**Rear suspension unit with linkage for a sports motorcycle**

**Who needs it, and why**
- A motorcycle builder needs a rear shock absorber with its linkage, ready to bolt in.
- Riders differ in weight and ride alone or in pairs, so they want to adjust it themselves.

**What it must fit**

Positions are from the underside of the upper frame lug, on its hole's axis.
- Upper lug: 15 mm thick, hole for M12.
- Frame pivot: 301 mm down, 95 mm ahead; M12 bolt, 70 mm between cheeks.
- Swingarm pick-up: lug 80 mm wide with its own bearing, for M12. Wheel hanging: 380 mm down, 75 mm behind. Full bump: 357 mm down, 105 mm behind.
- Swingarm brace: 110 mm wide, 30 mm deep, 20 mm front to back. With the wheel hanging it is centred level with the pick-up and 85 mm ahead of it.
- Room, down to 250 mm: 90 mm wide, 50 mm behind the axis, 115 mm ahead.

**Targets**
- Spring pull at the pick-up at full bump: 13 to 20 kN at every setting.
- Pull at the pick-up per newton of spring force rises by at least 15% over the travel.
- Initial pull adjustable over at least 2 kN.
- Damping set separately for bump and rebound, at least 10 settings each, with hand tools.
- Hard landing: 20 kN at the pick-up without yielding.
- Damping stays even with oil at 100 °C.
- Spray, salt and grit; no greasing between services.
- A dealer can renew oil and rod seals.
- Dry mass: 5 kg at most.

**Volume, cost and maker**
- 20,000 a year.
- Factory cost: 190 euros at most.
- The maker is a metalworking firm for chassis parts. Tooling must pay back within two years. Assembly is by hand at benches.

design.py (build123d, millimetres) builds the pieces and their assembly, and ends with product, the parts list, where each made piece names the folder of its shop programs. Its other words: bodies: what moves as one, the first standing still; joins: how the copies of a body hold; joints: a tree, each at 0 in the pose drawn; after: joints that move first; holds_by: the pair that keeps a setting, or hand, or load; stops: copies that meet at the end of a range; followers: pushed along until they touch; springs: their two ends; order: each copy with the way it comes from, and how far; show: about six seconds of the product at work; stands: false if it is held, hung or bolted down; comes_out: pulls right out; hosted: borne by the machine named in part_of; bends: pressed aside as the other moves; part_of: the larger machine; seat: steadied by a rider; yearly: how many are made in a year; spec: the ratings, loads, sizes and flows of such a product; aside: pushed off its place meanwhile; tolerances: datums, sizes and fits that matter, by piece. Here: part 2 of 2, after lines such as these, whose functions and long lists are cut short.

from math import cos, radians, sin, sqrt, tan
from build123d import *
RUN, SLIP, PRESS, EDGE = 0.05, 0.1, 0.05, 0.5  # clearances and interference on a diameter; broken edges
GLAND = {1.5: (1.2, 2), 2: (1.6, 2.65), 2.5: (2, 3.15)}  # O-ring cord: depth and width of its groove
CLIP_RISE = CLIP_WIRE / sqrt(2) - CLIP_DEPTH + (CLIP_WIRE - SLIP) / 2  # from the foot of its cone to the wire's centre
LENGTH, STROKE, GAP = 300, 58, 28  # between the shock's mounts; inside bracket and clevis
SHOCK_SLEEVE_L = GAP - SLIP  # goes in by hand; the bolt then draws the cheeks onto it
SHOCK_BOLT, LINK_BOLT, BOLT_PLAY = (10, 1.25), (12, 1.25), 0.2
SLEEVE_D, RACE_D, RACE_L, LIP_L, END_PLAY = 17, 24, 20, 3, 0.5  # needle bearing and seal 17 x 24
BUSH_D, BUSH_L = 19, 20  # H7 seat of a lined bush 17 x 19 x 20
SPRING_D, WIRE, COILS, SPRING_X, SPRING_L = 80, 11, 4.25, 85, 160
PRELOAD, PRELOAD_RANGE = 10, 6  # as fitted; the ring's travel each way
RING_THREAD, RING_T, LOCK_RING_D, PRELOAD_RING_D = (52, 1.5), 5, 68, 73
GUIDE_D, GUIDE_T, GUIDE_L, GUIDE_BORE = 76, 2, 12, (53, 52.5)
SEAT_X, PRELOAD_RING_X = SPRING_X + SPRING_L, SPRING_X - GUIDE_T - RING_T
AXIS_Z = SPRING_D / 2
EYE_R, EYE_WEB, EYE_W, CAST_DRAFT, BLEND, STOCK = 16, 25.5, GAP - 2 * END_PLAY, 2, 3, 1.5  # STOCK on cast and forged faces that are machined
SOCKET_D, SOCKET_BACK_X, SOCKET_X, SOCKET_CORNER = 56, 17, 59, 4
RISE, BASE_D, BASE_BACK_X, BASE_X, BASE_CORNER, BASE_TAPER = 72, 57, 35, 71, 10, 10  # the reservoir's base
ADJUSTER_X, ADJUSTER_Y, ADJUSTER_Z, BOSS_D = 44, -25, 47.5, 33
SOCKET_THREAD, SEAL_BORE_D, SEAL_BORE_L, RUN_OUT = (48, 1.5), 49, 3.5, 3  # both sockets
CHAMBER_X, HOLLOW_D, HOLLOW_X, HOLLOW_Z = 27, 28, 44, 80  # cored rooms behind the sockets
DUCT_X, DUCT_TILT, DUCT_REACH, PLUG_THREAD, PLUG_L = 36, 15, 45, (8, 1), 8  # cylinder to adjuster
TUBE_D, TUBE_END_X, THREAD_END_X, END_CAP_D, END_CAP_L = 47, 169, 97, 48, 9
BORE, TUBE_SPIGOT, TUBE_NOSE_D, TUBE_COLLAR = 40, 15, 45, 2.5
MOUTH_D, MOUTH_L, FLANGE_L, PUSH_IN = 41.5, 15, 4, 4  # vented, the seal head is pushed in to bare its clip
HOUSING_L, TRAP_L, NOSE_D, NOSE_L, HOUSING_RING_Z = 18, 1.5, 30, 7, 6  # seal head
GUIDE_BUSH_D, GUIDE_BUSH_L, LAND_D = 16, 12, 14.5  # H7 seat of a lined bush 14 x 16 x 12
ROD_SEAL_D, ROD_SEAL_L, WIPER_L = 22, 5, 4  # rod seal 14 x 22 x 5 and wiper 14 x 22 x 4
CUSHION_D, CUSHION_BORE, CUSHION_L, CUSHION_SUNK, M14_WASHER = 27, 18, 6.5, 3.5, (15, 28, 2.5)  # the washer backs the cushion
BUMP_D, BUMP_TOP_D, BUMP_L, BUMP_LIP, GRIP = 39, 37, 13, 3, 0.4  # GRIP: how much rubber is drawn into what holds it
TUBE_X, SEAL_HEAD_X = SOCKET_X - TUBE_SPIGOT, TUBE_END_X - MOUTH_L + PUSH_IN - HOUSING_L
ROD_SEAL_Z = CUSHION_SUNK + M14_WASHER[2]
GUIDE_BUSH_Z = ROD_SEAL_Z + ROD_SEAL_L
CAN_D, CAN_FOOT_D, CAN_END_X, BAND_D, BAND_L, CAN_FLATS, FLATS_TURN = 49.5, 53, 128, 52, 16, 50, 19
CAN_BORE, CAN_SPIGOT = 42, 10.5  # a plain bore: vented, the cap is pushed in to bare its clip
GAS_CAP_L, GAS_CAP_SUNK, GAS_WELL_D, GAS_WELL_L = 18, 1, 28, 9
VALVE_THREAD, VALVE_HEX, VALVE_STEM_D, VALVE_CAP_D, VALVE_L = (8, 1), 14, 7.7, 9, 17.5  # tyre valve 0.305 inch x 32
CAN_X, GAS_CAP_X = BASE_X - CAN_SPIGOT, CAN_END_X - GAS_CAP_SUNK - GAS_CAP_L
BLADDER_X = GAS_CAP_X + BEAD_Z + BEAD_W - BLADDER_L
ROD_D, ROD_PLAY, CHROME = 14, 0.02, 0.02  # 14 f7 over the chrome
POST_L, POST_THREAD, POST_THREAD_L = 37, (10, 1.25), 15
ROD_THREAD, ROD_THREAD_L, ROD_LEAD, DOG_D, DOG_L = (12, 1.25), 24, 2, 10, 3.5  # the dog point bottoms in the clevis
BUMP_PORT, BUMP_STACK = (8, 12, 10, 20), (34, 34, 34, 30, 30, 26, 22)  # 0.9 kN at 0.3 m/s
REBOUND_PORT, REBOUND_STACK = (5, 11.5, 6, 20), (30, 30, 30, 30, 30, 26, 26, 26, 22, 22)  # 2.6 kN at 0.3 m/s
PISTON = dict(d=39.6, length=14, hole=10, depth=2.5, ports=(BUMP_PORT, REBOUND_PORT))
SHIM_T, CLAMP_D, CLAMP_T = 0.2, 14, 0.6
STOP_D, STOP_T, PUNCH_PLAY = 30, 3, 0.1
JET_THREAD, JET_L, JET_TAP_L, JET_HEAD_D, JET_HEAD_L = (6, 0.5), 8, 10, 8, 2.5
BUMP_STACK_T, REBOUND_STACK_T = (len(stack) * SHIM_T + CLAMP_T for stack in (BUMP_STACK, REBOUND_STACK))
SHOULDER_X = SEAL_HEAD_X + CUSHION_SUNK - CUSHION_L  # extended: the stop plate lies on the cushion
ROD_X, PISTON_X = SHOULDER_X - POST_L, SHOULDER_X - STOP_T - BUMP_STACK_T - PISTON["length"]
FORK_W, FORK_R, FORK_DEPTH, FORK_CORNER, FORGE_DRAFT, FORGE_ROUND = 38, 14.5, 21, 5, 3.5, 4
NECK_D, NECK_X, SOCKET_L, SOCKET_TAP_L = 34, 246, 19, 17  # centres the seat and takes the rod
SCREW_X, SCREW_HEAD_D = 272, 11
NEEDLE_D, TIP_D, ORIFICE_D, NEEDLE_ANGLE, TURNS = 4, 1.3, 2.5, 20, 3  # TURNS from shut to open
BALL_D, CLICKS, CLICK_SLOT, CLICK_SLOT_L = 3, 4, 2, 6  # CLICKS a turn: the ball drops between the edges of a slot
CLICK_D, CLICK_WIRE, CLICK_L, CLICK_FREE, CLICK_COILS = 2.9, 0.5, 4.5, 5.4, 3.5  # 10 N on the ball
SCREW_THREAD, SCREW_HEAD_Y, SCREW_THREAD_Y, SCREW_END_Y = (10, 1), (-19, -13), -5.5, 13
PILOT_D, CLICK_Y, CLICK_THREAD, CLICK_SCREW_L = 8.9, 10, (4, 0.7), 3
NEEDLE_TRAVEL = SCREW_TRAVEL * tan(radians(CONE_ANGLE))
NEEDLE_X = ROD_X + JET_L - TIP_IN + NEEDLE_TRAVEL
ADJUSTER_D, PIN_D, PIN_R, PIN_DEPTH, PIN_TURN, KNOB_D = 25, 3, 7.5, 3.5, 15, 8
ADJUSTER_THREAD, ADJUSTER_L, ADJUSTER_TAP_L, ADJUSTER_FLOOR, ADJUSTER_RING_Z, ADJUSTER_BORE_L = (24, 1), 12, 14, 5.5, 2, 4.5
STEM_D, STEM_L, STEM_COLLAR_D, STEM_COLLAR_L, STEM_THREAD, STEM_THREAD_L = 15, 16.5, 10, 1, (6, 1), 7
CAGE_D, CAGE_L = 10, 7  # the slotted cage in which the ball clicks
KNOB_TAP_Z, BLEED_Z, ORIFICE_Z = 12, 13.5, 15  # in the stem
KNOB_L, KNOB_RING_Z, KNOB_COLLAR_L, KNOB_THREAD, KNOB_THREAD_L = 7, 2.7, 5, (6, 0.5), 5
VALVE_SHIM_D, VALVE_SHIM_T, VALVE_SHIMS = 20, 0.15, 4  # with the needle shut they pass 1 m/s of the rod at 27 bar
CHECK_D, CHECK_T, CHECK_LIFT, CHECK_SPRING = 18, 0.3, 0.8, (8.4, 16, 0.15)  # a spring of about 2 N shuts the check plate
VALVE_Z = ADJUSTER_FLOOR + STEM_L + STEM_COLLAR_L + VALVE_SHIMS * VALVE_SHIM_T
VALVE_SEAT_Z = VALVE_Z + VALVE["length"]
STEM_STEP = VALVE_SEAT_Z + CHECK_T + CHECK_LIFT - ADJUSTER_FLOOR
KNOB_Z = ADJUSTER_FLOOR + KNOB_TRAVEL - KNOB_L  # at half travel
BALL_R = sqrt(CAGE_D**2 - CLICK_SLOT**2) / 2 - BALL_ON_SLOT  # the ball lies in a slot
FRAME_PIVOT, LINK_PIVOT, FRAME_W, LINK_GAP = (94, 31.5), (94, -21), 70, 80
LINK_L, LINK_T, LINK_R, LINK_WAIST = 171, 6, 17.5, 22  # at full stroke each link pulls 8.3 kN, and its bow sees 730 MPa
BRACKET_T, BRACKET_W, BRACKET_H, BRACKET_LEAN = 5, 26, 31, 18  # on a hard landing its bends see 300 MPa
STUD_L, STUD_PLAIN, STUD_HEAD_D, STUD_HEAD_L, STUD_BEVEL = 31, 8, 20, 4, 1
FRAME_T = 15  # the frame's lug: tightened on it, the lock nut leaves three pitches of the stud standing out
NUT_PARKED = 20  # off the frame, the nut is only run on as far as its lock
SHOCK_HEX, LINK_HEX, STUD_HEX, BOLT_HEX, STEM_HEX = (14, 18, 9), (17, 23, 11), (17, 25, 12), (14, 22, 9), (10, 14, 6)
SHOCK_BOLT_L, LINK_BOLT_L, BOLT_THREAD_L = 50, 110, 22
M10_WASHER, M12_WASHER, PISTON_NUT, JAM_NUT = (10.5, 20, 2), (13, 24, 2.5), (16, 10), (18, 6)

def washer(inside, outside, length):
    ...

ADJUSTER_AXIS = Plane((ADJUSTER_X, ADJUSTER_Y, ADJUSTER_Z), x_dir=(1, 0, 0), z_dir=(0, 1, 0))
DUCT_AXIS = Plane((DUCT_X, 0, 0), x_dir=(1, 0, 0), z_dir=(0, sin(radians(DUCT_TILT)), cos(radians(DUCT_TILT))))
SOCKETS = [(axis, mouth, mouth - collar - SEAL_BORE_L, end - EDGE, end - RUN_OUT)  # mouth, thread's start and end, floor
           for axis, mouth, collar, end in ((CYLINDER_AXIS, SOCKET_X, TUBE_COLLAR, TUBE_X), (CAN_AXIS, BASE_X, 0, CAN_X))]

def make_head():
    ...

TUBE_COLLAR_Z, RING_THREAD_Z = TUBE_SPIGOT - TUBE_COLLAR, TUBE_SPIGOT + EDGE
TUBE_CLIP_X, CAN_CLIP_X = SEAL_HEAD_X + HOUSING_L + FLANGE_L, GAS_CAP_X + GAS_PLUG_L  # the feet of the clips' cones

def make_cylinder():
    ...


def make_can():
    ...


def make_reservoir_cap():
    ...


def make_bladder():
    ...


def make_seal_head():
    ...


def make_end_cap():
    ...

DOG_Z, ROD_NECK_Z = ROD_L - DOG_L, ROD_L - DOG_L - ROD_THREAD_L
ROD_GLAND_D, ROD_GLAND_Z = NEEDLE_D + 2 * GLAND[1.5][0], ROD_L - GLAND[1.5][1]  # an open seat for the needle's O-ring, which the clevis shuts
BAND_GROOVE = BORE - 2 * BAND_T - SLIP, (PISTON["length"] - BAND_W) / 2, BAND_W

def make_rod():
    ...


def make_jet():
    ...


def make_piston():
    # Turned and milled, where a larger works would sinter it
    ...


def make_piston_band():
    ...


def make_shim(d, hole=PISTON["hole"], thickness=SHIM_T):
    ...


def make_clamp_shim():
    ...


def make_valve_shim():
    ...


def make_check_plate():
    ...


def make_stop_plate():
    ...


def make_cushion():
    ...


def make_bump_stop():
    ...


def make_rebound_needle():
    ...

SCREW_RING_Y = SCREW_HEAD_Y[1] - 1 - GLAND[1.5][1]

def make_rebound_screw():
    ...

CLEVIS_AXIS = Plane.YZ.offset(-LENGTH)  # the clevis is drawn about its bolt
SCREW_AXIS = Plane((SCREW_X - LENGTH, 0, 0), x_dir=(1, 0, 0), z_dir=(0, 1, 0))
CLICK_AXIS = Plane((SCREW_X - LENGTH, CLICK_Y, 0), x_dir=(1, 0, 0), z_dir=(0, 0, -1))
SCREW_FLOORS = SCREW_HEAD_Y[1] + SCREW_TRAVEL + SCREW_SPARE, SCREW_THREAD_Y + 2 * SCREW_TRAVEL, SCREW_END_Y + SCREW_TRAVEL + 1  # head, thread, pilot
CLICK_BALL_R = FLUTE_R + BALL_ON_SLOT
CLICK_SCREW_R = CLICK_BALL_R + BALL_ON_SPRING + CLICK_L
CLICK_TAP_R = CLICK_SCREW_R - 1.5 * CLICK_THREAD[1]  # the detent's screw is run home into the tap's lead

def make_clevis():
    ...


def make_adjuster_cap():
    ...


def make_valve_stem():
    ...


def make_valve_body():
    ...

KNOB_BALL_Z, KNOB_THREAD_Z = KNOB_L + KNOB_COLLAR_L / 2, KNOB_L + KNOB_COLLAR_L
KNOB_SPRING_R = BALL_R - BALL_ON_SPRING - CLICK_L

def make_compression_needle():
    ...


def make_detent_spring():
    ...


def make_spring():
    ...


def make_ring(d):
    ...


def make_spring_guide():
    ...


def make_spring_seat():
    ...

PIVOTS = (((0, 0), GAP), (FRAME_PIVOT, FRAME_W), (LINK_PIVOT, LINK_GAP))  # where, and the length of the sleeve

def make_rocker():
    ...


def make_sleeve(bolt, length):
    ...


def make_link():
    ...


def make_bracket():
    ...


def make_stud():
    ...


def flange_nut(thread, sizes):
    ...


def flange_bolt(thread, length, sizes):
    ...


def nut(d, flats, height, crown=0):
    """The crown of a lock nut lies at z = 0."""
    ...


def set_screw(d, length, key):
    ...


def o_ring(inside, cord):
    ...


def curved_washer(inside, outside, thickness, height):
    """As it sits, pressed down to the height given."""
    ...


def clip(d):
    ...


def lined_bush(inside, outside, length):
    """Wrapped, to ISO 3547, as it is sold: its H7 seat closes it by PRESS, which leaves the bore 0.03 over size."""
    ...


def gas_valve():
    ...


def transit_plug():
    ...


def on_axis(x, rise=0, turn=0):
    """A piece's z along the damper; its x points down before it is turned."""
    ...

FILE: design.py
def across(x, y, z=0, way=1, turn=0):
    """A piece's z along +y, or -y; z counts from the damper's axis."""
    return Pos(x, y, AXIS_Z + z) * Rot(-90 * way, 0, 0) * Rot(0, 0, turn)


def in_adjuster(depth, turn=0):
    return across(ADJUSTER_X, ADJUSTER_Y + depth, ADJUSTER_Z, 1, turn)


def at_pivot(pivot, y, way=1, turn=0):
    return across(LENGTH + pivot[0], y, pivot[1], way, turn)

def stacked(d):
    """The shims of one size: those for bump on the piston's rod side, then those for rebound on its nut side."""
    shim = make_shim(d)
    bump = [PISTON_X + PISTON["length"] + i * SHIM_T for i, size in enumerate(BUMP_STACK) if size == d]
    rebound = [PISTON_X - (i + 1) * SHIM_T for i, size in enumerate(REBOUND_STACK) if size == d]
    return [on_axis(x) * shim for x in bump + rebound]


ORIGIN, BRACKET = Pos(0, 0, AXIS_Z), Pos(0, 0, AXIS_Z) * Rot(0, -BRACKET_LEAN, 0)
SWINGARM_PIVOT = (LINK_PIVOT[0] + LINK_L, LINK_PIVOT[1])
LINK_Y, NUT_X = LINK_GAP / 2 + LINK_T, PISTON_X - REBOUND_STACK_T - M10_WASHER[2]
CLICK = Pos(LENGTH, 0, AXIS_Z) * Location(CLICK_AXIS)
KNOB_TURN = 30
KNOB_CLICK = in_adjuster(KNOB_Z + KNOB_BALL_Z, KNOB_TURN) * Rot(0, 90, 0)
SPRING_TURN, SEAT_TURN = 5, 35

if __name__ == "__main__":
    link, shock_sleeve, valve_shim, clamp_shim = make_link(), make_sleeve(SHOCK_BOLT, SHOCK_SLEEVE_L), make_valve_shim(), make_clamp_shim()
    detent_spring, ball, race, lip = make_detent_spring(), Sphere(BALL_D / 2), washer(SLEEVE_D, RACE_D, RACE_L), washer(SLEEVE_D - 1, RACE_D, LIP_L)
    shock_bolt, shock_nut, link_nut, link_bolt, link_washer = flange_bolt(SHOCK_BOLT, SHOCK_BOLT_L, SHOCK_HEX), flange_nut(SHOCK_BOLT, SHOCK_HEX), flange_nut(LINK_BOLT, LINK_HEX), flange_bolt(LINK_BOLT, LINK_BOLT_L, BOLT_HEX), washer(*M12_WASHER)
    socket_ring = o_ring(45, 2)
    assembly = Compound(children=[
        ORIGIN * make_head(),  # Head-1
        across(0, -BUSH_L / 2) * lined_bush(SLEEVE_D, BUSH_D, BUSH_L),  # Eye bush-1
        ORIGIN * Location(DUCT_AXIS.offset(-SOCKET_D / 2).reverse()) * set_screw(PLUG_THREAD[0], PLUG_L, 4),  # Fill plug-1
        on_axis(TUBE_X) * make_cylinder(),  # Cylinder-1
        *[on_axis(x - GLAND[2][1] / 2, rise) * socket_ring for x, rise in ((SOCKET_X - TUBE_COLLAR, 0), (BASE_X, RISE))],  # Socket O-ring
        on_axis(CAN_X, RISE, FLATS_TURN) * make_can(),  # Reservoir can-1
        on_axis(BLADDER_X, RISE) * make_bladder(),  # Bladder-1
        on_axis(GAS_CAP_X, RISE) * make_reservoir_cap(),  # Reservoir cap-1

        on_axis(CAN_CLIP_X + CLIP_RISE, RISE) * clip(CAN_BORE),  # Reservoir clip-1
        on_axis(GAS_CAP_X + GAS_CAP_L - GAS_WELL_L, RISE) * gas_valve(),  # Gas valve-1
        on_axis(GAS_CAP_X + GAS_CAP_L - GAS_WELL_L - GLAND[1.5][0] / 2, RISE) * o_ring(8, 1.5),  # Valve O-ring-1
        in_adjuster(0, PIN_TURN) * make_adjuster_cap(),  # Adjuster cap-1
        in_adjuster(ADJUSTER_RING_Z + GLAND[1.5][1] / 2) * o_ring(22.5, 1.5),  # Adjuster O-ring-1
        in_adjuster(ADJUSTER_FLOOR, KNOB_TURN) * make_valve_stem(),  # Valve stem-1
        *[in_adjuster(VALVE_Z - (VALVE_SHIMS - i) * VALVE_SHIM_T) * valve_shim for i in range(VALVE_SHIMS)],  # Valve shim
        in_adjuster(VALVE_Z) * make_valve_body(),  # Valve body-1
        in_adjuster(VALVE_SEAT_Z) * make_check_plate(),  # Check plate-1
        in_adjuster(VALVE_SEAT_Z + CHECK_T) * curved_washer(*CHECK_SPRING, CHECK_LIFT),  # Check spring-1
        in_adjuster(ADJUSTER_FLOOR + STEM_STEP) * flange_nut(STEM_THREAD, STEM_HEX),  # Stem nut-1
        in_adjuster(KNOB_Z, KNOB_TURN) * make_compression_needle(),  # Compression needle-1
        in_adjuster(KNOB_Z + KNOB_RING_Z + GLAND[1.5][1] / 2) * o_ring(5.5, 1.5),  # Needle O-ring-1
        *[place * detent_spring for place in (KNOB_CLICK * Pos(0, 0, KNOB_SPRING_R), CLICK * Pos(0, 0, CLICK_SCREW_R - CLICK_L))],  # Detent spring
        *[place * ball for place in (KNOB_CLICK * Pos(0, 0, BALL_R), CLICK * Pos(0, 0, CLICK_BALL_R))],  # Detent ball
        on_axis(SEAL_HEAD_X) * make_seal_head(),  # Seal head-1
        on_axis(SEAL_HEAD_X + HOUSING_RING_Z + GLAND[2.5][1] / 2) * o_ring(36, 2.5),  # Seal head O-ring-1
        on_axis(SHOULDER_X) * make_cushion(),  # Top-out cushion-1
        on_axis(SEAL_HEAD_X + CUSHION_SUNK) * washer(*M14_WASHER),  # Seal washer-1
        on_axis(SEAL_HEAD_X + GUIDE_BUSH_Z) * lined_bush(ROD_D, GUIDE_BUSH_D, GUIDE_BUSH_L),  # Guide bush-1
        on_axis(SEAL_HEAD_X + ROD_SEAL_Z) * washer(ROD_D - 2 * GRIP, ROD_SEAL_D + GRIP, ROD_SEAL_L),  # Rod seal-1
        on_axis(SEAL_HEAD_X + HOUSING_L + FLANGE_L + NOSE_L - WIPER_L) * washer(ROD_D - 2 * GRIP, ROD_SEAL_D + 2 * PRESS, WIPER_L),  # Wiper-1
        on_axis(TUBE_CLIP_X + CLIP_RISE) * clip(MOUTH_D),  # Seal head clip-1
        on_axis(TUBE_END_X) * make_end_cap(),  # End cap-1
        on_axis(ROD_X) * make_rod(),  # Rod-1
        on_axis(ROD_X) * make_jet(),  # Jet-1
        on_axis(ROD_X + ROD_GLAND_Z + GLAND[1.5][1] / 2) * o_ring(NEEDLE_D, 1.5),  # Rod O-ring-1
        on_axis(SHOULDER_X - STOP_T) * make_stop_plate(),  # Stop plate-1
        *[on_axis(x) * clamp_shim for x in (SHOULDER_X - STOP_T - CLAMP_T, PISTON_X - REBOUND_STACK_T)],  # Clamp shim
        *stacked(22),  # Shim 22
        *stacked(26),  # Shim 26
        *stacked(30),  # Shim 30
        *stacked(34),  # Shim 34
        on_axis(PISTON_X) * make_piston(),  # Piston-1
        on_axis(PISTON_X + PISTON["length"] / 2) * o_ring(35.5, 1.5),  # Piston O-ring-1
        on_axis(PISTON_X + BAND_GROOVE[1] + SLIP) * make_piston_band(),  # Piston band-1
        on_axis(NUT_X) * washer(*M10_WASHER),  # Piston washer-1
        on_axis(NUT_X - PISTON_NUT[1]) * nut(POST_THREAD[0], *PISTON_NUT, crown=2),  # Piston nut-1
        on_axis(NEEDLE_X) * make_rebound_needle(),  # Rebound needle-1
        on_axis(NECK_X - BUMP_L) * make_bump_stop(),  # Bump stop-1
        on_axis(NECK_X - JAM_NUT[1]) * nut(ROD_THREAD[0], *JAM_NUT),  # Jam nut-1
        Pos(LENGTH, 0, AXIS_Z) * make_clevis(),  # Clevis-1
        across(SCREW_X, 0) * make_rebound_screw(),  # Rebound screw-1
        across(SCREW_X, SCREW_RING_Y + GLAND[1.5][1] / 2) * o_ring(8.5, 1.5),  # Screw O-ring-1
        CLICK * Pos(0, 0, CLICK_SCREW_R + CLICK_SCREW_L) * set_screw(CLICK_THREAD[0], CLICK_SCREW_L, 2),  # Detent screw-1
        on_axis(PRELOAD_RING_X - RING_T, 0, 12) * make_ring(LOCK_RING_D),  # Lock ring-1
        on_axis(PRELOAD_RING_X, 0, 12) * make_ring(PRELOAD_RING_D),  # Preload ring-1
        on_axis(SPRING_X - GUIDE_T) * make_spring_guide(),  # Spring guide-1
        on_axis(SPRING_X, 0, SPRING_TURN) * make_spring(),  # Spring-1
        on_axis(SEAT_X, 0, SEAT_TURN) * make_spring_seat(),  # Spring seat-1
        BRACKET * make_bracket(),  # Bracket-1
        BRACKET * Pos(0, 0, BRACKET_H - BRACKET_T) * make_stud(),  # Stud-1
        BRACKET * Pos(0, 0, BRACKET_H + NUT_PARKED) * flange_nut(LINK_BOLT, STUD_HEX),  # Frame nut-1
        *[across(x, 0) * shock_sleeve for x in (0, LENGTH)],  # Shock sleeve
        *[across(x, y) * shock_bolt for x, y in ((0, GAP / 2 + BRACKET_T), (LENGTH, FORK_W / 2))],  # Shock bolt
        *[across(x, -y, 0, -1) * shock_nut for x, y in ((0, GAP / 2 + BRACKET_T), (LENGTH, FORK_W / 2))],  # Shock nut
        Pos(LENGTH, 0, AXIS_Z) * make_rocker(),  # Rocker-1
        at_pivot((0, 0), -RACE_L / 2) * race,  # Needle bearing-1
        *[at_pivot(at, -way * (w / 2 - 2 * END_PLAY - LIP_L), way) * race for at, w in PIVOTS[1:] for way in (1, -1)],  # Needle bearing
        *[at_pivot(at, -way * (w / 2 - END_PLAY), way) * lip for at, w in PIVOTS for way in (1, -1)],  # Pivot seal
        *[across(0, -way * EYE_W / 2, 0, way) * lip for way in (1, -1)],  # Pivot seal
        at_pivot(FRAME_PIVOT, 0) * make_sleeve(LINK_BOLT, FRAME_W),  # Frame sleeve-1
        at_pivot(FRAME_PIVOT, -FRAME_W / 2, -1) * transit_plug(),  # Transit plug-1
        at_pivot(LINK_PIVOT, 0) * make_sleeve(LINK_BOLT, LINK_GAP),  # Link sleeve-1
        *[at_pivot(LINK_PIVOT, way * LINK_GAP / 2, way) * link for way in (-1, 1)],  # Link
        *[at_pivot(at, way * LINK_Y, way) * link_bolt for at, way in ((LINK_PIVOT, 1), (SWINGARM_PIVOT, -1))],  # Link bolt
        *[at_pivot(at, way * LINK_Y, way) * link_washer for at, way in ((LINK_PIVOT, -1), (SWINGARM_PIVOT, 1))],  # Link washer
        *[at_pivot(at, way * (LINK_Y + M12_WASHER[2]), way) * link_nut for at, way in ((LINK_PIVOT, -1), (SWINGARM_PIVOT, 1))],  # Link nut
    ])


def made(folder, material, finish, *threads, **more):
    return {"folder": folder, "material": material, "finish": finish, **({"threads": list(threads)} if threads else {}), **more}


def bought(name, finish, *threads, **more):
    return {"bought": name, "finish": finish, **({"threads": list(threads)} if threads else {}), **more}


def thread(size, start, end, male=True, plane=Plane.XY):
    return {"male": male, "d": size[0], "pitch": size[1], "from": plane.from_local_coords((0, 0, start)), "to": plane.from_local_coords((0, 0, end))}


def tapped(size, start, end, plane=Plane.XY):
    return thread(size, start, end, False, plane)


def copies(name, *numbers):
    return [f"{name}-{n}" for n in numbers]


def first(*names):
    return [name + "-1" for name in names]


def put(way, travel, *names):
    """One step for each copy, all from the same side."""
    return [{"put": [name], "from": way, "travel": travel} for name in names]


def group(name, base, steps, way, travel):
    return [{"group": name, "steps": [{"put": [base]}, *steps]}, *put(way, travel, "@" + name)]


def stack_copies(stack, earlier=()):
    """From the piston outward, numbered on from an earlier stack."""
    return [f"Shim {d}-{(earlier + stack[:i + 1]).count(d)}" for i, d in enumerate(stack)]


BUMP_SHIMS, REBOUND_SHIMS = [*stack_copies(BUMP_STACK), "Clamp shim-1"], [*stack_copies(REBOUND_STACK, BUMP_STACK), "Clamp shim-2"]
ALLOY, STAINLESS, STRAP, RACE_STEEL, NBR = "aluminium 6061-T6", "stainless steel 303", "structural steel S355", "bearing steel 100Cr6", "rubber NBR"
ZINC, RUBBER = "zinc steel", "black rubber"
PX, MX, PY, MY, PZ, MZ = (1, 0, 0), (-1, 0, 0), (0, 1, 0), (0, -1, 0), (0, 0, 1), (0, 0, -1)
STUD_WAY, KNOB_WAY = BRACKET.z_axis.direction, KNOB_CLICK.z_axis.direction
HALF_TURNS, CAP_TRAVEL = 180 * TURNS, BLADDER_X - CAN_X + RUN_OUT
RING_TURNS, LOCK_TURNS = (360 * travel / RING_THREAD[1] for travel in (PRELOAD_RANGE, PRELOAD_RING_X - RING_T - SOCKET_X))

product = {
    "name": "Motorcycle rear monoshock with rocker linkage",
    "yearly": 20000,
    "stands": False,
    "part_of": "motorcycle",
    "pieces": {
        "Head": made("head", "aluminium A356", "aluminium", *[tapped(SOCKET_THREAD, start, end, axis) for axis, _, start, end, _ in SOCKETS],
                     tapped(ADJUSTER_THREAD, ADJUSTER_BORE_L, ADJUSTER_TAP_L, ADJUSTER_AXIS), tapped(PLUG_THREAD, -SOCKET_D / 2, -BORE / 2, DUCT_AXIS)),
        "Cylinder": made("cylinder", STRAP, "chrome", thread(SOCKET_THREAD, 0, TUBE_COLLAR_Z - GLAND[2][1]), thread(RING_THREAD, RING_THREAD_Z, THREAD_END_X - TUBE_X)),
        "Reservoir can": made("reservoir_can", ALLOY, "#26243a paint", thread(SOCKET_THREAD, 0, CAN_SPIGOT - GLAND[2][1])),
        "Bladder": made("bladder", NBR, RUBBER),
        "Reservoir cap": made("reservoir_cap", ALLOY, "aluminium", tapped(VALVE_THREAD, 0, GAS_CAP_L - GAS_WELL_L)),
        "Adjuster cap": made("adjuster_cap", "brass C360", "brass", thread(ADJUSTER_THREAD, ADJUSTER_RING_Z + GLAND[1.5][1], ADJUSTER_L)),
        "Valve stem": made("valve_stem", "brass C360", "brass", tapped(KNOB_THREAD, CAGE_L, KNOB_TAP_Z), thread(STEM_THREAD, STEM_STEP + 1, STEM_STEP + STEM_THREAD_L)),
        "Valve body": made("valve_body", ALLOY, "aluminium"),
        "Valve shim": made("valve_shim", "spring steel", "steel", flexible=True),
        "Check plate": made("check_plate", "spring steel", "steel"),
        "Compression needle": made("compression_needle", STAINLESS, "stainless steel", thread(KNOB_THREAD, KNOB_THREAD_Z + 0.5, KNOB_THREAD_Z + KNOB_THREAD_L)),
        "Detent spring": made("detent_spring", "stainless steel 304", "stainless steel"),
        "Seal head": made("seal_head", ALLOY, "aluminium"),
        "Top-out cushion": made("cushion", NBR, RUBBER),
        "End cap": made("end_cap", ALLOY, "aluminium"),
        "Rod": made("rod", "alloy steel 42CrMo4", "chrome", thread(POST_THREAD, 0, POST_THREAD_L), thread(ROD_THREAD, ROD_NECK_Z + 1, DOG_Z), tapped(JET_THREAD, 0, JET_TAP_L)),
        "Jet": made("jet", "brass C360", "brass", thread(JET_THREAD, 1, JET_L)),
        "Stop plate": made("stop_plate", STRAP, "steel"),
        "Clamp shim": made("clamp_shim", "spring steel", "steel"),
        **{f"Shim {d}": made(f"shim_{d}", "spring steel", "steel", flexible=True) for d in BUMP_STACK},  # all shims are valve strip of 2000 MPa
        "Piston": made("piston", ALLOY, "aluminium"),
        "Piston band": made("piston_band", "PTFE", "#8a6f4d plastic", flexible=True),
        "Rebound needle": made("rebound_needle", STAINLESS, "stainless steel"),
        "Bump stop": made("bump_stop", "rubber NR", RUBBER),

        "Clevis": made("clevis", ALLOY, "aluminium", tapped(ROD_THREAD, NECK_X, NECK_X + SOCKET_TAP_L, CLEVIS_AXIS),
                       tapped(SCREW_THREAD, *SCREW_FLOORS[:2], SCREW_AXIS), tapped(CLICK_THREAD, CLICK_TAP_R, FORK_R, CLICK_AXIS)),
        "Rebound screw": made("rebound_screw", STAINLESS, "stainless steel", thread(SCREW_THREAD, SCREW_HEAD_Y[1], SCREW_THREAD_Y)),
        "Lock ring": made("lock_ring", STRAP, ZINC, tapped(RING_THREAD, 0, RING_T)),
        "Preload ring": made("preload_ring", STRAP, ZINC, tapped(RING_THREAD, 0, RING_T)),
        "Spring guide": made("spring_guide", "PA6-GF30", "black plastic"),
        "Spring": made("spring", "spring steel", "#e2321f paint"),  # chrome-silicon suspension wire, 54SiCr6 of 2000 MPa
        "Spring seat": made("spring_seat", ALLOY, "aluminium"),
        "Bracket": made("bracket", STRAP, ZINC),
        "Stud": made("stud", "bolt steel 23MnB4", ZINC, thread(LINK_BOLT, BRACKET_T + STUD_PLAIN, BRACKET_T + STUD_L)),
        "Rocker": made("rocker", ALLOY, "aluminium"),
        "Shock sleeve": made("shock_sleeve", RACE_STEEL, "steel"),
        "Frame sleeve": made("frame_sleeve", RACE_STEEL, "steel"),
        "Link sleeve": made("link_sleeve", RACE_STEEL, "steel"),
        "Link": made("link", "alloy steel 42CrMo4", ZINC),
        "Eye bush": bought("PTFE-lined plain bush 17 x 19 x 20", "bronze", material="phosphor bronze"),
        "Guide bush": bought("PTFE-lined plain bush 14 x 16 x 12", "bronze", material="phosphor bronze"),
        "Needle bearing": bought("drawn cup needle bearing 17 x 24 x 20", "steel", material=RACE_STEEL, grams=22),
        "Pivot seal": bought("metal-cased grease seal 17 x 24 x 3, NBR", ZINC, material=NBR),
        "Rod seal": bought("rod lip seal 14 x 22 x 5, NBR", RUBBER, material=NBR),
        "Wiper": bought("metal-cased rod wiper 14 x 22 x 4, NBR", RUBBER, material=NBR),
        **{name: bought("ORING " + size, RUBBER, material=NBR) for name, size in (
            ("Socket O-ring", "45x2"), ("Seal head O-ring", "36x2.5"), ("Piston O-ring", "35.5x1.5"), ("Adjuster O-ring", "22.5x1.5"),
            ("Valve O-ring", "8x1.5"), ("Screw O-ring", "8.5x1.5"), ("Needle O-ring", "5.5x1.5"), ("Rod O-ring", "4x1.5"))},
        "Reservoir clip": bought("round wire snap ring for a 42 bore, 1.6 wire", "steel", material="spring steel", flexible=True),
        "Seal head clip": bought("round wire snap ring for a 41.5 bore, 1.6 wire", "steel", material="spring steel", flexible=True),
        "Gas valve": bought("high-pressure tyre-type charging valve with cap, M8 x 1", "chrome", thread(VALVE_THREAD, 0, -8), material="brass C360"),
        "Fill plug": bought("sealing screw plug DIN 906 M8 x 1", ZINC, thread(PLUG_THREAD, 0, -PLUG_L)),
        "Check spring": bought("light curved spring washer 8.4 x 16 x 0.15, 1.2 high when free", "steel", material="spring steel", flexible=True),
        "Stem nut": bought("flange nut DIN 6923 M6", "steel", tapped(STEM_THREAD, 0, STEM_HEX[2])),
        "Piston washer": {"bought": "ISO7089 M10"},
        "Piston nut": bought("all-metal prevailing-torque lock nut M10 x 1.25, class 10", "steel", tapped(POST_THREAD, 0, PISTON_NUT[1])),
        "Jam nut": {"bought": "ISO4035 M12x1.25"},
        "Detent ball": {"bought": "BALL 3"},
        "Detent screw": {"bought": "ISO4026 M4x3"},
        "Seal washer": {"bought": "ISO7089 M14"},
        "Link washer": {"bought": "ISO7089 M12"},
        "Shock bolt": bought("flange bolt M10 x 1.25 x 50, class 10.9", ZINC, thread(SHOCK_BOLT, BOLT_THREAD_L - SHOCK_BOLT_L, -SHOCK_BOLT_L)),
        "Link bolt": bought("flange bolt M12 x 1.25 x 110, class 10.9", ZINC, thread(LINK_BOLT, BOLT_THREAD_L - LINK_BOLT_L, -LINK_BOLT_L)),
        "Shock nut": bought("flange lock nut M10 x 1.25", ZINC, tapped(SHOCK_BOLT, 0, SHOCK_HEX[2])),
        "Link nut": bought("flange lock nut M12 x 1.25", ZINC, tapped(LINK_BOLT, 0, LINK_HEX[2])),
        "Frame nut": bought("wide flange lock nut M12 x 1.25", ZINC, tapped(LINK_BOLT, 0, STUD_HEX[2]), hosted=True),
        "Transit plug": bought("pull-tab protective plug for a 12 mm hole", RUBBER, material="rubber EPDM"),
    },
    "bodies": {
        "damper": ["Head-1"],
        "rod": [*first("Rod", "Jet", "Rod O-ring", "Stop plate", "Piston", "Piston O-ring", "Piston band", "Piston washer", "Piston nut", "Bump stop", "Jam nut", "Clevis", "Detent screw"),
                *BUMP_SHIMS, *REBOUND_SHIMS, "Shock sleeve-2", "Shock bolt-2", "Shock nut-2", "Detent spring-2"],
        "rocker": ["Rocker-1", *copies("Needle bearing", *range(1, 6)), *copies("Pivot seal", *range(1, 7))],
        "frame pivot": first("Frame sleeve", "Transit plug"),
        "links": ["Link sleeve-1", *[c for name in ("Link", "Link bolt", "Link washer", "Link nut") for c in copies(name, 1, 2)]],
        "bracket": first("Bracket", "Stud", "Shock sleeve", "Shock bolt", "Shock nut"),
        "frame nut": ["Frame nut-1"],
        "gas cap": first("Reservoir cap", "Bladder", "Gas valve", "Valve O-ring"),
        "preload ring": first("Preload ring", "Spring guide"),
        "seat": ["Spring seat-1"],
        "lock ring": ["Lock ring-1"],
        "compression needle": first("Compression needle", "Needle O-ring", "Detent spring"),
        "compression ball": ["Detent ball-1"],
        "rebound screw": first("Rebound screw", "Screw O-ring"),
        "rebound ball": ["Detent ball-2"],
        "rebound needle": ["Rebound needle-1"],
    },
    "joins": [
        ["Stud-1", "Bracket-1", "weld"],  # projection welded on the ring under its head
        ["Cylinder-1", "Head-1", "glue"],  # high-strength threadlocker; the tube is tightened to 100 N m in a split clamp
        ["Detent screw-1", "Clevis-1", "glue"],  # threadlocker
        ["Stem nut-1", "Valve stem-1", "glue"],  # threadlocker
        ["Jet-1", "Rod-1", "glue"],  # threadlocker
        ["Bladder-1", "Reservoir cap-1", "snap"],
        ["Top-out cushion-1", "Seal head-1", "snap"],
        ["End cap-1", "Cylinder-1", "press"],
        *[[c, "Seal head-1", "press"] for c in first("Guide bush", "Wiper")],
        ["Transit plug-1", "Frame sleeve-1", "press"],
        *[[c, "Head-1", "press"] for c in ["Eye bush-1", *copies("Pivot seal", 7, 8)]],
        *[[c, "Rocker-1", "press"] for c in copies("Needle bearing", *range(1, 6)) + copies("Pivot seal", *range(1, 7))],
    ],
    "joints": [
        {"name": "stroke", "type": "slide", "on": "damper", "moves": "rod", "at": ORIGIN.position, "axis": MX, "range": [0, STROKE]},
        {"name": "rocker", "type": "hinge", "on": "rod", "moves": "rocker", "at": at_pivot((0, 0), 0).position, "axis": MY, "range": [-89, 120], "holds_by": "load"},
        {"name": "links", "type": "hinge", "on": "rocker", "moves": "links", "at": at_pivot(LINK_PIVOT, 0).position, "axis": PY, "range": [-155, 170], "holds_by": "load"},
        {"name": "frame pivot", "type": "hinge", "on": "rocker", "moves": "frame pivot", "at": at_pivot(FRAME_PIVOT, 0).position, "axis": PY, "hosted": True},
        {"name": "bracket", "type": "hinge", "on": "damper", "moves": "bracket", "at": ORIGIN.position, "axis": MY, "range": [-33, 177], "holds_by": "load"},
        {"name": "frame nut", "type": "screw", "on": "bracket", "moves": "frame nut", "at": ORIGIN.position, "axis": -STUD_WAY, "pitch": LINK_BOLT[1],
         "range": [360 * (NUT_PARKED - height) / LINK_BOLT[1] for height in (STUD_L, FRAME_T)], "comes_out": True},  # from off to tight on the frame's lug
        {"name": "gas cap", "type": "slide", "on": "damper", "moves": "gas cap", "at": on_axis(0, RISE).position, "axis": MX, "range": [0, CAP_TRAVEL], "holds_by": "load"},  # the gas keeps it on its clip
        {"name": "seat", "type": "hinge", "on": "rod", "moves": "seat", "at": ORIGIN.position, "axis": PX, "holds_by": first("Spring", "Spring seat")},
        {"name": "lock", "type": "screw", "on": "damper", "moves": "lock ring", "at": ORIGIN.position, "axis": PX, "pitch": RING_THREAD[1], "range": [-LOCK_TURNS, 0]},
        {"name": "preload", "type": "screw", "on": "damper", "moves": "preload ring", "at": ORIGIN.position, "axis": PX, "pitch": RING_THREAD[1], "range": [-RING_TURNS, RING_TURNS],
         "after": {"lock": -RING_TURNS}, "holds_by": first("Lock ring", "Preload ring")},
        {"name": "compression", "type": "screw", "on": "damper", "moves": "compression needle", "at": in_adjuster(0).position, "axis": PY, "pitch": KNOB_THREAD[1], "range": [-HALF_TURNS, HALF_TURNS],
         "holds_by": first("Detent ball", "Valve stem")},
        {"name": "compression click", "type": "slide", "on": "compression needle", "moves": "compression ball", "at": KNOB_CLICK.position, "axis": KNOB_WAY, "range": [-0.5, 0]},
        {"name": "rebound", "type": "screw", "on": "rod", "moves": "rebound screw", "at": across(SCREW_X, 0).position, "axis": PY, "pitch": SCREW_THREAD[1], "range": [-HALF_TURNS, HALF_TURNS],
         "holds_by": ["Detent ball-2", "Rebound screw-1"]},
        {"name": "rebound click", "type": "slide", "on": "rod", "moves": "rebound ball", "at": CLICK.position, "axis": PZ, "range": [-0.5, 0]},
        {"name": "needle", "type": "slide", "on": "rod", "moves": "rebound needle", "at": ORIGIN.position, "axis": PX, "range": [-NEEDLE_TRAVEL, NEEDLE_TRAVEL], "holds_by": "load"},
    ],
    "stops": [
        {"joint": "stroke", "at": 0, "between": first("Stop plate", "Top-out cushion")},
        {"joint": "stroke", "at": STROKE, "between": first("Bump stop", "End cap")},
        {"joint": "lock", "at": -LOCK_TURNS, "between": first("Lock ring", "Head")},
        {"joint": "gas cap", "at": 0, "between": first("Reservoir cap", "Reservoir clip")},
        {"joint": "gas cap", "at": CAP_TRAVEL, "between": first("Bladder", "Head")},
        {"joint": "rocker", "at": -89, "between": first("Rocker", "Clevis")},
        *[{"joint": "bracket", "at": at, "between": first("Bracket", "Head")} for at in (-33, 177)],
        {"joint": "compression", "at": HALF_TURNS, "between": first("Compression needle", "Valve stem")},
        {"joint": "compression", "at": -HALF_TURNS, "between": first("Compression needle", "Adjuster cap")},
        {"joint": "needle", "at": -NEEDLE_TRAVEL, "between": first("Rebound needle", "Jet")},
        *[{"joint": "rebound", "at": at, "between": first("Rebound screw", "Rebound needle")} for at in (-HALF_TURNS, HALF_TURNS)],
    ],
    "bends": [first("Bump stop", "End cap")],
    "followers": [
        {"joint": "compression click", "between": first("Detent ball", "Valve stem"), "toward": 1},
        {"joint": "rebound click", "between": ["Detent ball-2", "Rebound screw-1"], "toward": 1},
        {"joint": "needle", "between": first("Rebound needle", "Rebound screw"), "toward": 1},  # the oil's pressure keeps it on the cone
    ],
    "springs": [
        {"copy": "Spring-1", "from": ["preload ring", on_axis(SPRING_X).position], "to": ["seat", on_axis(SEAT_X).position]},
        {"copy": "Detent spring-1", "from": ["compression needle", (KNOB_CLICK * Pos(0, 0, KNOB_SPRING_R)).position], "to": ["compression ball", (KNOB_CLICK * Pos(0, 0, KNOB_SPRING_R + CLICK_L)).position]},
        {"copy": "Detent spring-2", "from": ["rebound ball", (CLICK * Pos(0, 0, CLICK_SCREW_R - CLICK_L)).position], "to": ["rod", (CLICK * Pos(0, 0, CLICK_SCREW_R)).position]},
    ],
    "order": [
        {"put": ["Head-1"]},
        *put(MY, 30, "Eye bush-1", "Pivot seal-7"), *put(PY, 30, "Pivot seal-8", "Shock sleeve-1"),
        *group("cylinder", "Cylinder-1", put(MX, 20, "Socket O-ring-1"), PX, 30),
        *put(PX, 110, *first("Lock ring", "Preload ring", "Spring guide")),
        *group("can", "Reservoir can-1", put(MX, 20, "Socket O-ring-2"), PX, 30),
        *group("gas cap", "Reservoir cap-1", put(MX, 20, "Bladder-1") + put(PX, 30, "Valve O-ring-1", "Gas valve-1"), PX, 80),
        *put(PX, 20, "Reservoir clip-1"),  # while the cap is pushed in; the gas brings it back
        *group("valve", "Valve stem-1", put(PY, 20, *copies("Valve shim", *range(1, VALVE_SHIMS + 1)), *first("Valve body", "Check plate", "Check spring", "Stem nut"))
               + group("compression needle", "Compression needle-1", put(MY, 10, "Needle O-ring-1") + put(KNOB_WAY, 12, "Detent spring-1", "Detent ball-1"), MY, 25), MY, 50),
        *group("adjuster cap", "Adjuster cap-1", put(PY, 10, "Adjuster O-ring-1"), MY, 20),
        *group("rod", "Rod-1", put(PX, 10, "Rod O-ring-1") + put(MX, 45, "Jet-1", "Stop plate-1", *BUMP_SHIMS[::-1])
               + group("piston", "Piston-1", put(MX, 15, "Piston O-ring-1", "Piston band-1"), MX, 45) + put(MX, 30, *REBOUND_SHIMS, "Piston washer-1", "Piston nut-1"), PX, 80),
        *group("seal head", "Seal head-1", put(MX, 30, *first("Guide bush", "Rod seal", "Seal washer", "Top-out cushion", "Seal head O-ring")) + put(PX, 20, "Wiper-1"), PX, 130),
        *put(PX, 110, "Seal head clip-1"),  # likewise
        *put(PX, 110, *first("End cap", "Bump stop", "Jam nut")),  # the bump stop is slid up the rod while the nut is jammed against the clevis
        *put(PX, 170, "Rebound needle-1"),
        *group("clevis", "Clevis-1", group("rebound screw", "Rebound screw-1", put(MY, 10, "Screw O-ring-1"), MY, 40) + put(MZ, 20, "Detent ball-2", "Detent spring-2", "Detent screw-1"), PX, 30),
        *put(-DUCT_AXIS.z_dir, 15, "Fill plug-1"),  # after the oil
        *put(PX, 240, "Spring-1"),
        {"put": ["Spring seat-1"], "path": [(-25, 0, 0), -50 * on_axis(0, 0, SEAT_TURN).x_axis.direction], "aside": {"Bump stop-1": (-45, 0, 0)}},  # with the spring in a compressor and the bump stop slid up the rod
        *group("rocker", "Rocker-1", put(MY, 35, *copies("Needle bearing", 1, 2, 4), *copies("Pivot seal", 1, 3, 5)) + put(PY, 35, *copies("Needle bearing", 3, 5), *copies("Pivot seal", 2, 4, 6))
               + put(PY, 90, "Shock sleeve-2", "Frame sleeve-1", "Link sleeve-1") + put(MY, 20, "Transit plug-1"), PX, 50),
        *put(PY, 60, "Shock bolt-2"), *put(MY, 20, "Shock nut-2", "Link-1"), *put(PY, 120, "Link-2", "Link bolt-1"),
        *put(MY, 120, "Link washer-1", "Link nut-1", "Link bolt-2"), *put(PY, 25, "Link washer-2", "Link nut-2"),
        *group("bracket", "Bracket-1", put(-STUD_WAY, 80, "Stud-1"), STUD_WAY, 50),
        *put(PY, 60, "Shock bolt-1"), *put(MY, 20, "Shock nut-1"), *put(STUD_WAY, 20, "Frame nut-1"),
    ],
    "show": [
        {"move": {"bracket": 90 - BRACKET_LEAN, "rocker": 89, "links": 170}, "seconds": 1.5},
        *2 * [{"move": {"stroke": STROKE, "rocker": 54, "links": 140}, "seconds": 0.7},
              {"move": {"stroke": 0, "rocker": 89, "links": 170}, "seconds": 0.9}],
        {"move": {"compression": 360, "rebound": 360}, "seconds": 0.7},
        {"move": {"bracket": 0, "rocker": 0, "links": 0, "compression": 0, "rebound": 0}, "seconds": 1.3},
    ],
    "tolerances": {
        "Shock sleeve": {"features": [{"at": (0, SLEEVE_D / 2 - 2, way * SHOCK_SLEEVE_L / 2), "place": 0.02} for way in (1, -1)]},
        "Clevis": {"features": [{"at": (0, way * GAP / 2, SLEEVE_D / 2 - 2), "place": 0.02} for way in (1, -1)]},
    },
    "spec": {
        "size": [612, None, None],
        "grams": 4550,
        "loads": [{"in": "Cylinder-1", "bar": 80}, {"in": "Reservoir can-1", "bar": 32}, {"joint": "stroke", "newtons": 7000}],
        "flows": [{"of": "oil", "bar": 11, "in": on_axis(CHAMBER_X + 10).position, "out": on_axis(HOLLOW_X + 5, HOLLOW_Z).position, "open": {"compression": -HALF_TURNS}, "shut": {"compression": HALF_TURNS}}],
    },
}
